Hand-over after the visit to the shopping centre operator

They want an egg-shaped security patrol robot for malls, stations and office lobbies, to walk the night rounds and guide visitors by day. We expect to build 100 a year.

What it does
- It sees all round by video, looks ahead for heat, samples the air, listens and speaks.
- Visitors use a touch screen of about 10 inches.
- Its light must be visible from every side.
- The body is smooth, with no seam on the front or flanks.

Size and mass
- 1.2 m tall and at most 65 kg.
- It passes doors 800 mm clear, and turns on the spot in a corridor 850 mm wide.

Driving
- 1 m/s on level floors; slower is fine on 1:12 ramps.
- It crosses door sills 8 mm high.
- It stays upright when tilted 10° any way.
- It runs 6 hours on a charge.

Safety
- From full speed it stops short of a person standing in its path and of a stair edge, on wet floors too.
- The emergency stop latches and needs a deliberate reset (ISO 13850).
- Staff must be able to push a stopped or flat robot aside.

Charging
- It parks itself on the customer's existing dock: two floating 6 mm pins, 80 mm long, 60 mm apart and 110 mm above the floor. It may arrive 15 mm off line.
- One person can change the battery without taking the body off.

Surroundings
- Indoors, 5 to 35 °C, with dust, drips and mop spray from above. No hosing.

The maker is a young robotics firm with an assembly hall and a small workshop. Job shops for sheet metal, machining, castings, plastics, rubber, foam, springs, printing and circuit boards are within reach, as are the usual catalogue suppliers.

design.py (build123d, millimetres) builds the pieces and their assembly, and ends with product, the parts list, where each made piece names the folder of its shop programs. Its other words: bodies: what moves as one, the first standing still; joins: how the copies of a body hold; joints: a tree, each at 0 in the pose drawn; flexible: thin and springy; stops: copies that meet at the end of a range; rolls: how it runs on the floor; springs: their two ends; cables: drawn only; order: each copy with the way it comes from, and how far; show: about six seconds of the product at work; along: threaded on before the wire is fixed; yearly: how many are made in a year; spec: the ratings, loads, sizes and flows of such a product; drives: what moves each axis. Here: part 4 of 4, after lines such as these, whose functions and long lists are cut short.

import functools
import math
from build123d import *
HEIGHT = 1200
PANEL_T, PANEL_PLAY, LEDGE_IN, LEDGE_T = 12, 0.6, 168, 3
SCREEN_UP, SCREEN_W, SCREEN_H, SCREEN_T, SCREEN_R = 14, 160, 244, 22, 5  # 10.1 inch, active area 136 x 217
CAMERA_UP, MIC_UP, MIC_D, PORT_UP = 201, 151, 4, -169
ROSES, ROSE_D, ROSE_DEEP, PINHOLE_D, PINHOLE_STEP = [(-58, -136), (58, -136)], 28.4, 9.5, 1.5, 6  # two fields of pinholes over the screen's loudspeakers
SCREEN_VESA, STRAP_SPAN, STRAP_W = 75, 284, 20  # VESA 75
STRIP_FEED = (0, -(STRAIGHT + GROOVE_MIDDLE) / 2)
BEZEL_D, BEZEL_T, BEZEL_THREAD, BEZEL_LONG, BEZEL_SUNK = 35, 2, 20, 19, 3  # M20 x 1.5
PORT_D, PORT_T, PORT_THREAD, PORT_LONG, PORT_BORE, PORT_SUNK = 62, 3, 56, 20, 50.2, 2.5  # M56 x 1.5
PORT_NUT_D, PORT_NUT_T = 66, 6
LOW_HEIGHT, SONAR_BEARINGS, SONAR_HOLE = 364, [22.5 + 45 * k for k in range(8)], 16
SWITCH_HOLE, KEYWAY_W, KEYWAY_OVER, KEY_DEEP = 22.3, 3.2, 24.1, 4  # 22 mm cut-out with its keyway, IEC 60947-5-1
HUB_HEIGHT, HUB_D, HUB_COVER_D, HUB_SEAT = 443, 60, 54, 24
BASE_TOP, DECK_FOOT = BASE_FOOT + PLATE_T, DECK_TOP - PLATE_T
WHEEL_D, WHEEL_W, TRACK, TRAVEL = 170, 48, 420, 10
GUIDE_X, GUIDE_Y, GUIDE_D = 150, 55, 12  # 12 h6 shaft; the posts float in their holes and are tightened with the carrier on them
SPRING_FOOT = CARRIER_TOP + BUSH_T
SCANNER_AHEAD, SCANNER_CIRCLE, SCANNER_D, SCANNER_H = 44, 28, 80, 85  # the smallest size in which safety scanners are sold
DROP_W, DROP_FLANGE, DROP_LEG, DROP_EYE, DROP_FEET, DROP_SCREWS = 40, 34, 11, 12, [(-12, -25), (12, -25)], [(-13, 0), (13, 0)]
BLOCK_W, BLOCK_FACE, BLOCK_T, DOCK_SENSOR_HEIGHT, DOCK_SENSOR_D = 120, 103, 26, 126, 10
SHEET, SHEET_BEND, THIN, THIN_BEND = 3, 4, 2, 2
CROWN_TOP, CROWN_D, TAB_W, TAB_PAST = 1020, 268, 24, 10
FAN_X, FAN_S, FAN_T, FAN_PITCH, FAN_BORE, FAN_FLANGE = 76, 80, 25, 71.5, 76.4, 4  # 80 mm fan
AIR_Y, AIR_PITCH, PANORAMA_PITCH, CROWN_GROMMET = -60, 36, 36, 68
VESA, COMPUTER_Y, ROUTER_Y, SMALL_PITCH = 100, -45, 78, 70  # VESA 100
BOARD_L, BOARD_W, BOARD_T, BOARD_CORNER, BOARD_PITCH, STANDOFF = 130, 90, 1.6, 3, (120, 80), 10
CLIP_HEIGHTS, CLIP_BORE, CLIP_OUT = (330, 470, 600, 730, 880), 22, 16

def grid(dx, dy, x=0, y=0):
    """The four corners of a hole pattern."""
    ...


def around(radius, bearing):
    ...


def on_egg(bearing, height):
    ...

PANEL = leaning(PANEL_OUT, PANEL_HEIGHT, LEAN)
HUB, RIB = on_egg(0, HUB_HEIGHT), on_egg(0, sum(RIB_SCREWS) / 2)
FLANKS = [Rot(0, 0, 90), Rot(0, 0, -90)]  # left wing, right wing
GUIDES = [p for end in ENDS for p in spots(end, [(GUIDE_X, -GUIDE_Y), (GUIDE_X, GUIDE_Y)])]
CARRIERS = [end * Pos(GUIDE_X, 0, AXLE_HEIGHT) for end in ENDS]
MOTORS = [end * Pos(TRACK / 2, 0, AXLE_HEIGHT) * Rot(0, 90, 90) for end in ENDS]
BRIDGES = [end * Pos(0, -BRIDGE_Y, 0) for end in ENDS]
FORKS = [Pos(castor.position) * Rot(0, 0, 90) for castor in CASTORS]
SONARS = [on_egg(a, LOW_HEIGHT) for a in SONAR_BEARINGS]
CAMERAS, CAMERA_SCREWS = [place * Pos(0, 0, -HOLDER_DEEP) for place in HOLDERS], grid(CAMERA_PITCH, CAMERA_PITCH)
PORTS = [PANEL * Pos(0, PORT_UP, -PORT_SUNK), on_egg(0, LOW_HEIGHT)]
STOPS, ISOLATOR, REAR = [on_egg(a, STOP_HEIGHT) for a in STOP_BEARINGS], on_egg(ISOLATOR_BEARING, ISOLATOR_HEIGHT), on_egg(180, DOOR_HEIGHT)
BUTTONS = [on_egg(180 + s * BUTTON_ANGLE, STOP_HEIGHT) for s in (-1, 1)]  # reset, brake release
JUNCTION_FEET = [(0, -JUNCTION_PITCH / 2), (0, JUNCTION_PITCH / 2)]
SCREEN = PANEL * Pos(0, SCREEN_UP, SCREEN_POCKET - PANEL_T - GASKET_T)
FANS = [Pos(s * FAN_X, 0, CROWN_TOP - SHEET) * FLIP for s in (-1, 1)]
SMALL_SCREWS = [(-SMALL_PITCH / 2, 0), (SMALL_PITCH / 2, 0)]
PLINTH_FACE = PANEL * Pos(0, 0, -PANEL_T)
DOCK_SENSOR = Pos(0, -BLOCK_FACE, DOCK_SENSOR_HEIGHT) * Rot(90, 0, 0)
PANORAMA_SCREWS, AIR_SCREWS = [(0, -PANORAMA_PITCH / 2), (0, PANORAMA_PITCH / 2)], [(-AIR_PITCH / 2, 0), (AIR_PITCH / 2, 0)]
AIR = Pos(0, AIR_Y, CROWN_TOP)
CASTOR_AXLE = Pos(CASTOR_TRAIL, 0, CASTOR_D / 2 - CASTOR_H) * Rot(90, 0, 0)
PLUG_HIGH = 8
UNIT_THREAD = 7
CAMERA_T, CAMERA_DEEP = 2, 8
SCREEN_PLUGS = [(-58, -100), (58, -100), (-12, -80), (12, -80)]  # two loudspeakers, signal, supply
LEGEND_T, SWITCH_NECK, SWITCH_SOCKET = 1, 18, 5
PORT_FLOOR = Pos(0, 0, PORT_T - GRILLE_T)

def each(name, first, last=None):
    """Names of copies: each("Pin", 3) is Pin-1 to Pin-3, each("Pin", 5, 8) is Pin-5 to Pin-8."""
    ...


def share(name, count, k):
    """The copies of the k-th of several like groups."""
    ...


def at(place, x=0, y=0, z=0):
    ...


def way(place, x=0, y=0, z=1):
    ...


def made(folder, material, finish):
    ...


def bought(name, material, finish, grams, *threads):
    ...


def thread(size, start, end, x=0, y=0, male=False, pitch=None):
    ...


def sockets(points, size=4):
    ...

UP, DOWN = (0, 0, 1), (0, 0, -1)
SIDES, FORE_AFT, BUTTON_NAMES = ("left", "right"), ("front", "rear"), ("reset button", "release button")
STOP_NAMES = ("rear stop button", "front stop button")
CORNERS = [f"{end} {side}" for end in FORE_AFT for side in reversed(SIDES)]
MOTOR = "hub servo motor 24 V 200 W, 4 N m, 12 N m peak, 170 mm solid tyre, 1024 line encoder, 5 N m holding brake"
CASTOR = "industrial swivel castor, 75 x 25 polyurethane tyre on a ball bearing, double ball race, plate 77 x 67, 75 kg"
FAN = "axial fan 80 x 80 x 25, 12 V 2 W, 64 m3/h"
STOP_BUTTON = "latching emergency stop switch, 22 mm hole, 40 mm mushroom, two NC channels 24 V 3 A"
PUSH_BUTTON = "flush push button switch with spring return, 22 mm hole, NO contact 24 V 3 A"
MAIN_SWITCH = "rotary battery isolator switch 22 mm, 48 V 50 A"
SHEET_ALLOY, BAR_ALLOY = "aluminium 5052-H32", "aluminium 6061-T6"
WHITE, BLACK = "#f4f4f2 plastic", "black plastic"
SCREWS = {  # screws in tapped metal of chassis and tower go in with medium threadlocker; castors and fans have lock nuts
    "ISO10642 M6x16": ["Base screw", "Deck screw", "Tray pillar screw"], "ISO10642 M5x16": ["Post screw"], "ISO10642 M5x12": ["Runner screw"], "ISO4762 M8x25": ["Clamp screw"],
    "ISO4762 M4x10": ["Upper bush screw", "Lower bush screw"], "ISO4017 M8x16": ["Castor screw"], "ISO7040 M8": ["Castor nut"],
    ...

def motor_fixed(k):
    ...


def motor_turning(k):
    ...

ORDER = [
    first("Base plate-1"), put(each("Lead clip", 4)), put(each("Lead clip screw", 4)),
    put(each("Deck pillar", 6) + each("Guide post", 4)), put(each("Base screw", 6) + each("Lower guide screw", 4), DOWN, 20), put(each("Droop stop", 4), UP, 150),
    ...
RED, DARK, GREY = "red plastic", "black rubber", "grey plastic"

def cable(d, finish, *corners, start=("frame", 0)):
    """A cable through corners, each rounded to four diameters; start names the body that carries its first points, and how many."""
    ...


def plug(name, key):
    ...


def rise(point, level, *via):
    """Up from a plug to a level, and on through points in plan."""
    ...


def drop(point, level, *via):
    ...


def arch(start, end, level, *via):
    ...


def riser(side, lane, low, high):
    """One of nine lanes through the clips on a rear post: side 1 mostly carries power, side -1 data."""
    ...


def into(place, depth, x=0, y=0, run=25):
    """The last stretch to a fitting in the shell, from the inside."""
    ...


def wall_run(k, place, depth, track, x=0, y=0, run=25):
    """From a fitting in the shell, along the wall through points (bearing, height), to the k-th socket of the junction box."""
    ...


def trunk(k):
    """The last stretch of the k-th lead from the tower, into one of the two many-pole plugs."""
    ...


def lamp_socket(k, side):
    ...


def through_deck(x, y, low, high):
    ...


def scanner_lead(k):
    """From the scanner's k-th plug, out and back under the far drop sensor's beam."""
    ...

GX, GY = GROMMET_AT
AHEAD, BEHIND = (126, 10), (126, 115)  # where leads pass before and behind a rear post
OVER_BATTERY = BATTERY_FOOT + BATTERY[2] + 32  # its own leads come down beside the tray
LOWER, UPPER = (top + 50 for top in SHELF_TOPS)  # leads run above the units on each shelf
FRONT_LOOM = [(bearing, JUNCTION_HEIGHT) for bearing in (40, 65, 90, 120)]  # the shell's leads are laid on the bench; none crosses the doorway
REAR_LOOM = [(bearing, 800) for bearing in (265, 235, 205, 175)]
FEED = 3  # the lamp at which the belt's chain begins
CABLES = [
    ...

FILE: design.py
    cable(3, GREY, *rise(plug("computer", "sound"), LOWER + 55, AHEAD), *riser(1, 4, LOWER + 55, UPPER + 12), *drop(plug("amplifier", "sound"), UPPER + 12, BEHIND)),
    cable(3.5, DARK, *lamp_socket(FEED, -1)[::-1], (170, 150, 268), *riser(1, 3, 268, UPPER), *drop(plug("board", "belt"), UPPER, (140, 10))),
    cable(3, GREY, *into(BRIDGES[1] * DOCK_SENSOR, BLOCK_T, run=90)[::-1], (105, 160, DOCK_SENSOR_HEIGHT), *through_deck(GX + 5, GY, DOCK_SENSOR_HEIGHT, 232),
          *riser(1, 2, 232, UPPER - 12), *drop(plug("board", "dock"), UPPER - 12, (140, -20))),
    # up the data post
    cable(4, GREY, *rise(plug("driver", "bus"), 270, (-126, -160)), *riser(-1, 0, 270, LOWER + 42), *drop(plug("computer", "driver"), LOWER + 42, (-126, 0))),
    cable(4, GREY, *scanner_lead(0), *through_deck(-GX - 4, 4 - GY, 145, 245), (-135, -80, 245),
          *riser(-1, 1, 245, LOWER + 50), *drop(plug("computer", "scanner"), LOWER + 50, (-126, 15))),
    cable(4, GREY, *rise(plug("relay", "bus"), 268), *riser(-1, 2, 296, LOWER + 34), *drop(plug("computer", "relay"), LOWER + 34, (-126, -20))),
    cable(4, GREY, *rise(plug("battery", "gauge"), OVER_BATTERY - 5, (-55, 20), (-131, 20)), *riser(-1, 8, OVER_BATTERY - 5, LOWER + 26),
          *drop(plug("computer", "battery"), LOWER + 26, (-131, -40))),
    cable(3, GREY, *rise(plug("relay", "state"), 268), *riser(-1, 3, 268, UPPER - 5), *drop(plug("board", "stop"), UPPER - 5, (-140, 0))),
    cable(4, GREY, *rise(plug("computer", "board"), LOWER + 58, (-126, -10)), *riser(-1, 0, LOWER + 58, UPPER + 2), *drop(plug("board", "computer"), UPPER + 2, (-126, 10))),
    cable(5, GREY, *arch(("computer", "router"), ("router", "computer"), LOWER + 32)),
    cable(4.5, GREY, *rise(plug("router", "panorama"), LOWER + 45, (-126, 125)), *riser(-1, 5, LOWER + 45, 950), (-110, 115, 950), (0, CROWN_GROMMET, 950),
          (0, CROWN_GROMMET, CROWN_TOP + 12), (0, 36, CROWN_TOP + 12)),
    cable(3, GREY, *rise(plug("board", "air"), UPPER + 15, (-126, 20)), *riser(-1, 3, UPPER + 15, 960), (-120, 105, 960), (5, CROWN_GROMMET + 2, 960), (5, CROWN_GROMMET + 2, 1045),
          *drop(at(AIR, 15, 8, 26), 1060, (50, -20))),
    *(cable(3, DARK, *rise(plug("board", f"{side} fan"), UPPER + 22, (s * 126, 25)), *riser(s, 1, UPPER + 22, 955), (s * 135, 0, 955), (s * 135, 0, CROWN_TOP - 16), (s * (FAN_X + FAN_S / 2), 0, CROWN_TOP - 16))
      for s, side in zip((1, -1), SIDES)),
    # the trunk from the tower to the junction box
    cable(3.5, DARK, *rise(plug("converter 5", "shell"), 248, (-166, -162), (126, -162)), *riser(1, 8, 248, LOWER + 22), (135, 110, LOWER + 22), *trunk(0)),
    cable(5, GREY, *rise(plug("computer", "screen"), LOWER + 32, (60, 110)), *trunk(1)),
    cable(4.5, GREY, *rise(plug("computer", "shell"), LOWER + 40, (50, 110)), *trunk(2)),
    cable(4, GREY, *rise(plug("relay", "buttons"), 274, (-190, 60)), *riser(-1, 4, 274, LOWER + 60), (-126, 140, LOWER + 60), (40, 140, LOWER + 60), *trunk(3)),
    cable(4, GREY, *rise(plug("release", "button"), 256), *riser(-1, 6, 256, LOWER + 68), (-120, 135, LOWER + 68), (40, 135, LOWER + 68), *trunk(4)),
    cable(3, GREY, *rise(plug("board", "sonar"), UPPER + 9, (70, 140)), *trunk(5)),
    cable(3, DARK, *rise(plug("board", "ring"), UPPER + 17, (80, 135)), *trunk(6)),
    cable(4, DARK, *rise(plug("amplifier", "shell"), UPPER, (55, 145)), *trunk(7)),
    # in the shell
    cable(3.5, GREY, *wall_run(0, PORTS[1] * PORT_FLOOR, 28, FRONT_LOOM)),
    cable(3, DARK, *wall_run(1, PLINTH_FACE, -THIN, FRONT_LOOM, *STRIP_FEED, run=45)),
    cable(3, DARK, *wall_run(2, PORTS[0] * PORT_FLOOR, 16, FRONT_LOOM, run=45)),
    cable(5, GREY, *wall_run(3, SCREEN, SCREEN_T + PLUG_HIGH, FRONT_LOOM, *SCREEN_PLUGS[2], run=35)),
    cable(3.5, DARK, *wall_run(4, SCREEN, SCREEN_T + PLUG_HIGH, FRONT_LOOM, *SCREEN_PLUGS[3])),
    cable(2.5, GREY, *wall_run(5, PANEL, PANEL_T - 1.5, FRONT_LOOM, 0, MIC_UP, run=45)),
    cable(3.5, GREY, *wall_run(6, CAMERAS[0], CAMERA_DEEP, FRONT_LOOM)),
    cable(3.5, GREY, *wall_run(7, CAMERAS[2], CAMERA_DEEP, FRONT_LOOM[2:], run=16)),
    cable(3, GREY, *wall_run(8, SONARS[3], 22, [(140, 500)], 2)),
    cable(3, DARK, *wall_run(9, FLANKS[0] * HUB, 5.5 - HUB_SEAT, [(115, 600)], run=60)),
    cable(3, DARK, *wall_run(10, FLANKS[1] * HUB, 5.5 - HUB_SEAT, REAR_LOOM, run=60)),
    cable(3.5, GREY, *wall_run(11, CAMERAS[1], CAMERA_DEEP, REAR_LOOM, run=16)),
    cable(4, GREY, *wall_run(12, BUTTONS[1], 47, REAR_LOOM[3:], run=20)),
    cable(4, GREY, *wall_run(13, STOPS[0], 47 - LEGEND_T, [], run=20)),
    cable(4, GREY, *into(STOPS[1], 47 - LEGEND_T)[::-1], *(at(on_egg(*p), z=-40) for p in ((285, 860), (260, 870), (230, 880), (200, 890))), *into(STOPS[0], 47 - LEGEND_T, 8)),  # from the front stop to the rear one
    cable(4, GREY, *wall_run(14, BUTTONS[0], 47, [], run=20)),
    cable(3.5, GREY, *wall_run(15, CAMERAS[3], CAMERA_DEEP, [(135, 870)], run=20)),
    *(cable(3, DARK, *into(SCREEN, SCREEN_T + PLUG_HIGH, *socket, 14)[::-1], *into(PLINTH_FACE, 5 - ROSE_DEEP, *rose, 46)) for socket, rose in zip(SCREEN_PLUGS, ROSES)),
    *(cable(3, GREY, *into(SONARS[k % 8], 22, 2)[::-1], (*around(250, SONAR_BEARINGS[k % 8] + 22.5), 335), *into(SONARS[(k + 1) % 8], 22, -2)) for k in range(4, 11)),  # the sonars' chain
    # the belt's lamps, plugged one to the next from the inside
    *(cable(3.5, DARK, *lamp_socket(k, 1)[::-1], *lamp_socket(k + 1, -1)) for k in range(FEED, FEED + 7)),
]

product = {
    "name": "Egg-shaped security patrol robot",
    "yearly": 100,
    "pieces": {
        "Body shell": made("body_shell", "HDPE", WHITE),
        "Door": made("door", "ABS", WHITE),
        "Belt": made("belt", "HDPE", "#b4f5d2 plastic"),
        "Skirt": made("skirt", "ABS", WHITE),
        "Band": made("band", "acrylic", "#9a9ca0 plastic"),
        "Cap": made("cap", "ABS", WHITE),
        "Band flange": made("band_flange", "acrylic", "#9a9ca0 plastic"),
        "Drip tray": made("drip_tray", "PA12", "grey plastic"),
        "Bumper pad": made("bumper_pad", "foam", "#e4e4e2 foam"),  # firm closed-cell EVA
        "Wing rim": made("wing_rim", "ABS", "#62666c plastic"),
        "Wing": made("wing", "ABS", WHITE),
        "Wing rib": made("wing_rib", "PA12", "grey plastic"),
        "Wing hub": made("wing_hub", "PA12", "dark grey plastic"),
        "Wing cover": made("wing_cover", "PA12", "#f4f4f2 paint"),
        "Light ring": made("light_ring", "acrylic", "#b4f5d2 plastic"),
        "Ring carrier": made("ring_carrier", SHEET_ALLOY, "aluminium"),
        "Front panel": made("front_panel", "ABS", WHITE),
        "Screen gasket": made("screen_gasket", "foam", "black foam"),
        "Screen strap": made("screen_strap", SHEET_ALLOY, "aluminium"),
        "Camera bezel": {**made("camera_bezel", BAR_ALLOY, "anodised aluminium"), "threads": [thread(BEZEL_THREAD, -BEZEL_LONG, -3, male=True, pitch=1.5)]},
        "Camera holder": made("camera_holder", "PA12", BLACK),
        "Port": {**made("port", BAR_ALLOY, "black anodised aluminium"), "threads": [thread(PORT_THREAD, -PORT_LONG, -3, male=True, pitch=1.5)]},
        "Port nut": {**made("port_nut", BAR_ALLOY, "aluminium"), "threads": [thread(PORT_THREAD, 0, PORT_NUT_T, pitch=1.5)]},
        "Imager holder": made("imager_holder", "PA12", BLACK),
        "Screw cup": made("screw_cup", "acetal (POM)", BLACK),
        "Base plate": made("base_plate", SHEET_ALLOY, "anodised aluminium"),
        "Deck": made("deck", SHEET_ALLOY, "anodised aluminium"),
        "Deck pillar": made("deck_pillar", BAR_ALLOY, "aluminium"),
        "Guide post": made("guide_post", "hardened shaft steel", "ground steel"),
        "Wheel carrier": made("wheel_carrier", BAR_ALLOY, "aluminium"),
        "Axle clamp": made("axle_clamp", "structural steel S355", "zinc steel"),
        "Spring": made("spring", "spring steel", "blackened steel"),
        "Bump stop": made("bump_stop", "rubber NR", "black rubber"),
        "Droop stop": made("droop_stop", "rubber NR", "black rubber"),
        "Castor bridge": made("castor_bridge", "mild steel S235", "zinc steel"),
        "Sensor bridge": made("sensor_bridge", SHEET_ALLOY, "aluminium"),
        "Drop bracket": made("drop_bracket", SHEET_ALLOY, "aluminium"),
        "Fin bracket": made("fin_bracket", SHEET_ALLOY, "aluminium"),
        "Charging block": made("charging_block", "PA12", BLACK),
        "Charging contact": made("charging_contact", "brass C360", "nickel"),
        "Battery tray": made("battery_tray", SHEET_ALLOY, "aluminium"),
        "Battery runner": made("battery_runner", "acetal (POM)", "white plastic"),
        "Battery pad": made("battery_pad", "foam", "black foam"),
        "Battery bar": made("battery_bar", SHEET_ALLOY, "aluminium"),
        "Lamp carrier": made("lamp_carrier", SHEET_ALLOY, "aluminium"),
        "Frame post": made("frame_post", "aluminium 6063-T6", "anodised aluminium"),
        "Shelf": made("shelf", SHEET_ALLOY, "aluminium"),
        "Crown": made("crown", SHEET_ALLOY, "aluminium"),
        "Crown seal": made("crown_seal", "foam", "black foam"),
        "Cap pillar": made("cap_pillar", BAR_ALLOY, "aluminium"),
        "Interface board": made("interface_board", "FR4", "green"),
        **{name: {"bought": size} for size, names in SCREWS.items() for name in names},
        **{f"Motor {part}": bought(MOTOR, *rest) for part, *rest in (
            ("axle", "steel", "steel", 190), ("stator", "steel and copper", "copper", 1250), ("brake", "steel", "blackened steel", 290), ("encoder", "FR4", "green", 20),
            ("bearing inner ring", "bearing steel", "steel", 12), ("bearing outer ring", "bearing steel", "steel", 27), ("hub", "aluminium", "black paint", 450),
            ("back iron", "mild steel", "steel", 320), ("magnets", "NdFeB", "nickel", 180), ("cover", "aluminium", "black paint", 150), ("brake disc", "steel", "steel", 45), ("code ring", "steel", "steel", 40))},
        "Tyre": bought(MOTOR, "rubber", "black rubber", 420),
        "Castor mount": bought(CASTOR, "zinc steel", "zinc steel", 153),
        "Castor fork": bought(CASTOR, "zinc steel", "zinc steel", 194),
        "Castor wheel": bought(CASTOR, "polyurethane", "grey plastic", 87),
        **{name: bought("linear ball bush 12 x 21 x 30, flanged, sealed, 410 N", "bearing steel", "ground steel", 76) for name in ("Upper bush", "Lower bush")},
        "Safety edge": bought("self-adhesive safety edge 20 x 10, 1.1 m, bends to radius 100, contact strip with 8k2 end resistor, 24 V", "rubber EPDM", "#e4e4e2 rubber", 160),
        "Air filter": bought("round air filter pad 112 x 10, open-cell foam, 30 ppi", "foam", "black foam", 3),
        "Cup spacer": bought("nylon retaining spacer for M5, 12 x 4, from a set of 1 to 7 long", "pa6", BLACK, 0.4),
        "Port pin": {**bought("slotted spring pin ISO 8752 2 x 10, heavy duty, 2.82 kN", "spring steel", "oiled spring steel", 0.15), "flexible": True},
        "Belt seal": bought("soft foam sealing strip 15 x 9, 1.9 m, joined to a ring", "foam", "#e4e4e2 foam", 8),
        "Door nut": bought("blind rivet nut M5, flat head, sheet 3-5.5, steel", "zinc steel", "zinc steel", 2.2, thread(5, -9, -14.5)),
        "Cap washer": bought("self-adhesive rubber washer 10 x 4.5 x 6", "rubber", "black rubber", 0.5),
        "Slot nut": bought("T-slot nut M5 for 20 x 20 profile, slot 6", "mild steel", "zinc steel", 2.5, thread(5, 1.2, -3.4)),
        "Cable clip": bought("twist-in cable clip 22 for slot 6", "pa6", BLACK, 2),
        "Lead clip": bought("push-in cable clip 3 mm, 10 wide, for an M4 screw", "pa6", BLACK, 0.6),
        "Deck grommet": bought("rubber grommet for a 25 mm hole, 25 x 19, 6 mm panel", "rubber", "black rubber", 3.5),
        "Crown grommet": bought("rubber grommet for a 25 mm hole, 25 x 19, 3 mm panel", "rubber", "black rubber", 3),
        "Standoff": bought("brass spacer M3 x 10, hexagonal, tapped through", "brass", "brass", 1.6, thread(3, 0, STANDOFF)),
        "Bezel nut": bought("lock nut M20 x 1.5, 24 across flats, nylon", "pa6", BLACK, 1.5, thread(BEZEL_THREAD, 0, 5, pitch=1.5)),
        **{name: bought("ring terminal M4, 2.5 mm2", "tinned copper", "tin", 1) for name in ("Contact terminal", "Earth terminal")},
        "Battery": bought("LiFePO4 battery pack 25.6 V 40 Ah, 40 A, with protection board, thermistor, charge gauge on RS485, switched charge port and three handles", "ABS", "#2a4f9c plastic", 10000),
        "Motor driver": bought("dual hub servo driver 24 V, 2 x 15 A, 30 A peak, soft start, brake chopper, logic supply, two safe-torque-off inputs, ready contact, encoder outputs, CAN", "aluminium", "black anodised aluminium", 480),
        "Converter 12 V": bought("DC-DC converter 24 V to 12 V 15 A, four fused outputs", "aluminium", "anodised aluminium", 290),
        "Converter 5 V": bought("DC-DC converter 24 V to 5 V 5 A", "aluminium", "anodised aluminium", 180),
        "Converter 24 V": bought("buck-boost DC-DC converter 18-36 V to 24 V 3 A, three fused outputs", "aluminium", "anodised aluminium", 110),
        "Brake release unit": bought("brake release unit 24 V 1 A with NiMH reserve battery and charger", "ABS", "grey plastic", 170),
        "Junction box": bought("junction box with powered seven-port USB hub and USB sound input, 5 V 2 W", "aluminium", "black anodised aluminium", 280,
                               *(thread(4, 0, -UNIT_THREAD - 1, x, y) for x, y in JUNCTION_FEET)),
        "Main fuse": bought("MIDI fuse 40 A 32 V in covered holder", "pa6", BLACK, 60),
        "Safety relay": bought("configurable safety relay 24 V 5 W, sixteen inputs, two encoder inputs for safe speed and direction, eight outputs, CAN, manual reset, contactor monitoring",
                               "pa6", "yellow plastic", 340),
        "Contactor": bought("DC contactor 50 A with mirror contact, coil 24 V 3 W with suppressor", "pa6", BLACK, 190),
        "Distribution block": bought("two-pole distribution block 60 A with fused branches", "pa6", "grey plastic", 160),
        "Computer": bought("fanless computer 12 V 30 W with two CAN ports, RS-232, RS485 and inertial unit, VESA 100", "aluminium", "black anodised aluminium", 1400, *sockets(grid(VESA, VESA))),
        "Router": bought("wireless router with network switch and a PoE port, 12 V 5 W, two aerials", "steel", "dark grey paint", 330, *sockets(SMALL_SCREWS)),
        "Amplifier": bought("audio amplifier 12 V, 3 x 5 W", "aluminium", "anodised aluminium", 140, *sockets(SMALL_SCREWS)),
        "Laser scanner": bought("2D safety laser scanner, 25 m, switchable protective fields to 2 m, two safety outputs, 60 ms, USB, 24 V 4 W", "aluminium", "black paint", 600,
                                *sockets(around(SCANNER_CIRCLE, 120 * k) for k in range(3))),
        "Drop sensor": bought("laser time-of-flight distance sensor 2 m, 10 ms, switching output taught to 3 mm, 24 V 1 W", "ABS", BLACK, 15, *sockets(DROP_SCREWS, 3)),
        "Dock sensor": bought("infrared beacon receiver for docking, 10 mm barrel, 5 V 0.1 W", "PC", "black glass", 4),
        "Air sensor": bought("air-quality sensor module, PM2.5, VOC, temperature and humidity, 5 V 0.5 W", "steel", "steel", 45, *sockets(AIR_SCREWS)),
        "Panoramic camera": bought("panoramic network camera, three 130 degree lenses, PoE 4 W", "aluminium", BLACK, 310, *sockets(PANORAMA_SCREWS)),
        "Camera": bought("HD board camera 38 x 38, holes 34 apart, M12 lens with lock ring, USB 5 V 1 W", "PC", "black glass", 22),
        "Thermal imager": bought("thermal imager core 21 x 21, germanium lens, USB 5 V 1 W", "aluminium", "black anodised aluminium", 25),
        "Sonar": bought("ultrasonic range sensor 40 kHz, 13 mm, RS485, 5 V 0.1 W", "aluminium", "black paint", 8),
        "Sonar sleeve": bought("rubber sleeve for a 13 mm sensor, 16 mm hole", "rubber", "black rubber", 1.2),
        "Screen": bought("10.1 inch touch monitor, 5 V 6 W, loudspeaker outputs, VESA 75", "steel and glass", "#1c2733 plastic", 780, *(thread(4, -SCREEN_T, UNIT_THREAD + 1 - SCREEN_T, x, y) for x, y in grid(SCREEN_VESA, SCREEN_VESA))),
        "Front speaker": bought("loudspeaker 50 x 16, metal cone, 4 ohm, 5 W", "zinc steel", "black paint", 55),
        "Wing speaker": bought("loudspeaker 40 x 5.5, 8 ohm, 2 W", "zinc steel", "black paint", 12),
        "Screen speaker": bought("loudspeaker 28 x 5, 8 ohm, 1 W", "zinc steel", "black paint", 6),
        "Microphone": bought("microphone insert 9.7 mm with screened lead, 2 V", "aluminium", "black felt", 0.7),
        "Belt lamp": bought("self-adhesive RGB LED panel 12 V 4 W, 67 x 200, with plug-in inlet and outlet", "aluminium", "white plastic", 42),
        "Ring strip": bought("bendable self-adhesive RGB LED strip 12 V 7 W, 8 x 1175", "silicone", "white plastic", 25),
        "Fan frame": bought(FAN, "pbt, glass-filled", BLACK, 44),
        "Fan rotor": bought(FAN, "pbt, glass-filled", "dark grey plastic", 30),
        "Stop legend": bought("emergency stop legend plate 60", "ABS", "yellow plastic", 3),
        "Stop button body": bought(STOP_BUTTON, "pa6", BLACK, 14, thread(22, -SWITCH_NECK, -KEY_DEEP, male=True, pitch=1.5)),
        "Stop button head": bought(STOP_BUTTON, "pa6", "red plastic", 14),
        "Stop button nut": bought(STOP_BUTTON, "pa6", "grey plastic", 4, thread(22, 0, 6, pitch=1.5)),
        "Stop button contacts": bought(STOP_BUTTON, "pa6", "grey plastic", 28, thread(22, -SWITCH_NECK, SWITCH_SOCKET - SWITCH_NECK, pitch=1.5)),
        "Push button body": bought(PUSH_BUTTON, "pa6", BLACK, 14, thread(22, -SWITCH_NECK, -KEY_DEEP, male=True, pitch=1.5)),
        "Push button head": bought(PUSH_BUTTON, "pa6", "blue plastic", 2),
        "Push button nut": bought(PUSH_BUTTON, "pa6", "grey plastic", 4, thread(22, 0, 6, pitch=1.5)),
        "Push button contacts": bought(PUSH_BUTTON, "pa6", "grey plastic", 28, thread(22, -SWITCH_NECK, SWITCH_SOCKET - SWITCH_NECK, pitch=1.5)),
        "Isolator knob": bought(MAIN_SWITCH, "pa6", BLACK, 18, thread(22, -SWITCH_NECK, -KEY_DEEP, male=True, pitch=1.5)),
        "Isolator nut": bought(MAIN_SWITCH, "pa6", "grey plastic", 4, thread(22, 0, 6, pitch=1.5)),
        "Isolator contacts": bought(MAIN_SWITCH, "pa6", "grey plastic", 110, thread(22, -SWITCH_NECK, SWITCH_SOCKET - SWITCH_NECK, pitch=1.5)),
    },
    "bodies": {
        "frame": ["Base plate-1"],
        **{f"{side} carrier": [f"Wheel carrier-{k + 1}", f"Axle clamp-{k + 1}", *share("Clamp screw", 4, k), *motor_fixed(k),
                               *(copy for name in ("Upper bush", "Lower bush") for copy in share(name, 2, k) + share(f"{name} screw", 8, k))] for k, side in enumerate(SIDES)},
        **{f"{side} wheel": motor_turning(k) for k, side in enumerate(SIDES)},
        **{f"{corner} castor": [f"Castor fork-{k}"] for k, corner in enumerate(CORNERS, 1)},
        **{f"{corner} castor wheel": [f"Castor wheel-{k}"] for k, corner in enumerate(CORNERS, 1)},
        **{f"fan {k}": [f"Fan rotor-{k}"] for k in (1, 2)},
        **{name: [f"Stop button head-{k}"] for k, name in enumerate(STOP_NAMES, 1)},
        **{name: [f"Push button head-{k}"] for k, name in enumerate(BUTTON_NAMES, 1)},
    },
    "joins": [
        *([copy, "Charging block-1", "press"] for copy in each("Block insert", 3)),  # these and the panel's are knurled and melted in
        *([copy, "Front panel-1", "press"] for copy in each("Panel insert", 6)),
        *([copy, "Crown-1", "press"] for copy in each("Clinch nut", 8)),
        *([copy, "Battery tray-1", "press"] for copy in each("Tray nut", 8)),
        *([copy, "Body shell-1", "crimp"] for copy in each("Door nut", 4)),
        *([copy, "Charging block-1", "glue"] for copy in each("Charging contact", 2) + ["Dock sensor-1"]),
        *([f"Cap washer-{k}", "Drip tray-1", "glue"] for k in (1, 2, 3)),
        *([copy, f"Frame post-{4 - k // len(CLIP_HEIGHTS)}", "clamp"] for k, copy in enumerate(each("Cable clip", 10))),
        *([f"Belt lamp-{k}", f"Lamp carrier-{k}", "glue"] for k in range(1, 9)),
        *(join for k in (1, 2) for join in ([f"Bumper pad-{k}", "Skirt-1", "glue"], [f"Safety edge-{k}", f"Bumper pad-{k}", "glue"], [f"Battery pad-{k}", f"Battery bar-{k}", "glue"])),
        ["Band flange-1", "Band-1", "glue"], ["Air filter-1", "Drip tray-1", "press"], ["Port pin-1", "Port-2", "press"],
        ["Crown seal-1", "Crown-1", "glue"], ["Ring strip-1", "Ring carrier-1", "glue"], ["Ring carrier-1", "Light ring-1", "glue"],
        *(join for k in range(1, 9) for join in ([f"Sonar sleeve-{k}", "Body shell-1", "press"], [f"Sonar-{k}", f"Sonar sleeve-{k}", "press"])),
        *([f"{part}-{k}", f"{on}-{k}", "glue"] for k in (1, 2) for part, on in (("Wing hub", "Wing"), ("Wing rib", "Wing"), ("Wing speaker", "Wing hub"), ("Wing cover", "Wing hub"))),
        ["Microphone-1", "Front panel-1", "glue"], ["Screen gasket-1", "Front panel-1", "glue"],
        *([copy, "Front panel-1", "glue"] for copy in each("Screen speaker", 2)), *([f"{name}-{k}", f"Guide post-{k}", "press"] for name in ("Bump stop", "Droop stop") for k in range(1, 5)),
        ["Drip tray-1", "Cap-1", "glue"], ["Front speaker-1", "Port-1", "glue"], ["Imager holder-1", "Port-2", "glue"], ["Thermal imager-1", "Imager holder-1", "glue"],
    ],

    "joints": [
        *({"name": f"{side} slide", "type": "slide", "on": "frame", "moves": f"{side} carrier", "at": at(CARRIERS[k], y=GUIDE_Y), "axis": UP, "range": [-TRAVEL, TRAVEL]} for k, side in enumerate(SIDES)),
        *({"name": f"{side} wheel", "type": "hinge", "on": f"{side} carrier", "moves": f"{side} wheel", "at": at(MOTORS[k]), "axis": [1, 0, 0]} for k, side in enumerate(SIDES)),
        *({"name": f"{corner} swivel", "type": "hinge", "on": "frame", "moves": f"{corner} castor", "at": at(fork), "axis": UP} for corner, fork in zip(CORNERS, FORKS)),
        *({"name": f"{corner} castor wheel", "type": "hinge", "on": f"{corner} castor", "moves": f"{corner} castor wheel", "at": at(fork * CASTOR_AXLE), "axis": [1, 0, 0]} for corner, fork in zip(CORNERS, FORKS)),
        *({"name": f"fan {k + 1}", "type": "hinge", "on": "frame", "moves": f"fan {k + 1}", "at": at(FANS[k]), "axis": UP} for k in range(2)),
        *({"name": name, "type": "slide", "on": "frame", "moves": name, "at": at(place, z=39), "axis": way(place, z=-1), "range": [0, 5]} for name, place in zip(STOP_NAMES, STOPS)),  # each latches, and a twist lets it out; the twist is left off
        *({"name": name, "type": "slide", "on": "frame", "moves": name, "at": at(place, z=12), "axis": way(place, z=-1), "range": [0, 3]} for name, place in zip(BUTTON_NAMES, BUTTONS)),
    ],
    "stops": [stop for k, side in enumerate(SIDES) for stop in (
        {"joint": f"{side} slide", "at": TRAVEL, "between": [f"Upper bush-{2 * k + 1}", f"Bump stop-{2 * k + 1}"]},
        {"joint": f"{side} slide", "at": -TRAVEL, "between": [f"Lower bush-{2 * k + 1}", f"Droop stop-{2 * k + 1}"]})],
    "springs": [{"copy": f"Spring-{k + 1}", "from": [f"{SIDES[k // 2]} carrier", [x, y, SPRING_FOOT]], "to": ["frame", [x, y, DECK_FOOT]]} for k, (x, y) in enumerate(GUIDES)],
    "drives": [{"joint": f"{side} wheel", "by": [f"Motor stator-{k + 1}", f"Motor magnets-{k + 1}"], "rated": 4, "peak": 10, "speed": 675, "brake": True} for k, side in enumerate(SIDES)],  # the driver limits the peak, and the speed to 1 m/s
    "rolls": {"along": [0, -1, 0], "wheels": [*([f"{side} wheel", f"Tyre-{k + 1}"] for k, side in enumerate(SIDES)), *([f"{corner} castor wheel", f"Castor wheel-{k}"] for k, corner in enumerate(CORNERS, 1))]},
    "cables": CABLES,
    "order": ORDER,
    "show": [
        {"light": True, "seconds": 0.5},
        {"move": {"roll": 500, "fan 1": 1080, "fan 2": 1080}, "seconds": 1.6},
        {"move": {"roll": 600, "left slide": 8, "right slide": 8}, "seconds": 0.5},
        {"move": {"roll": 700, "left slide": 0, "right slide": 0}, "seconds": 0.5},
        {"move": {f"{corner} swivel": 180 for corner in CORNERS}, "seconds": 0.7},
        {"move": {"roll": 450, "fan 1": 2160, "fan 2": 2160}, "seconds": 1.8},
        {"move": {f"{corner} swivel": 360 for corner in CORNERS}, "seconds": 0.6},
    ],
    "spec": {"size": [None, None, HEIGHT], "grams": 55000, "volts": 25.6, "watts": 145, "run_hours": 6},
}
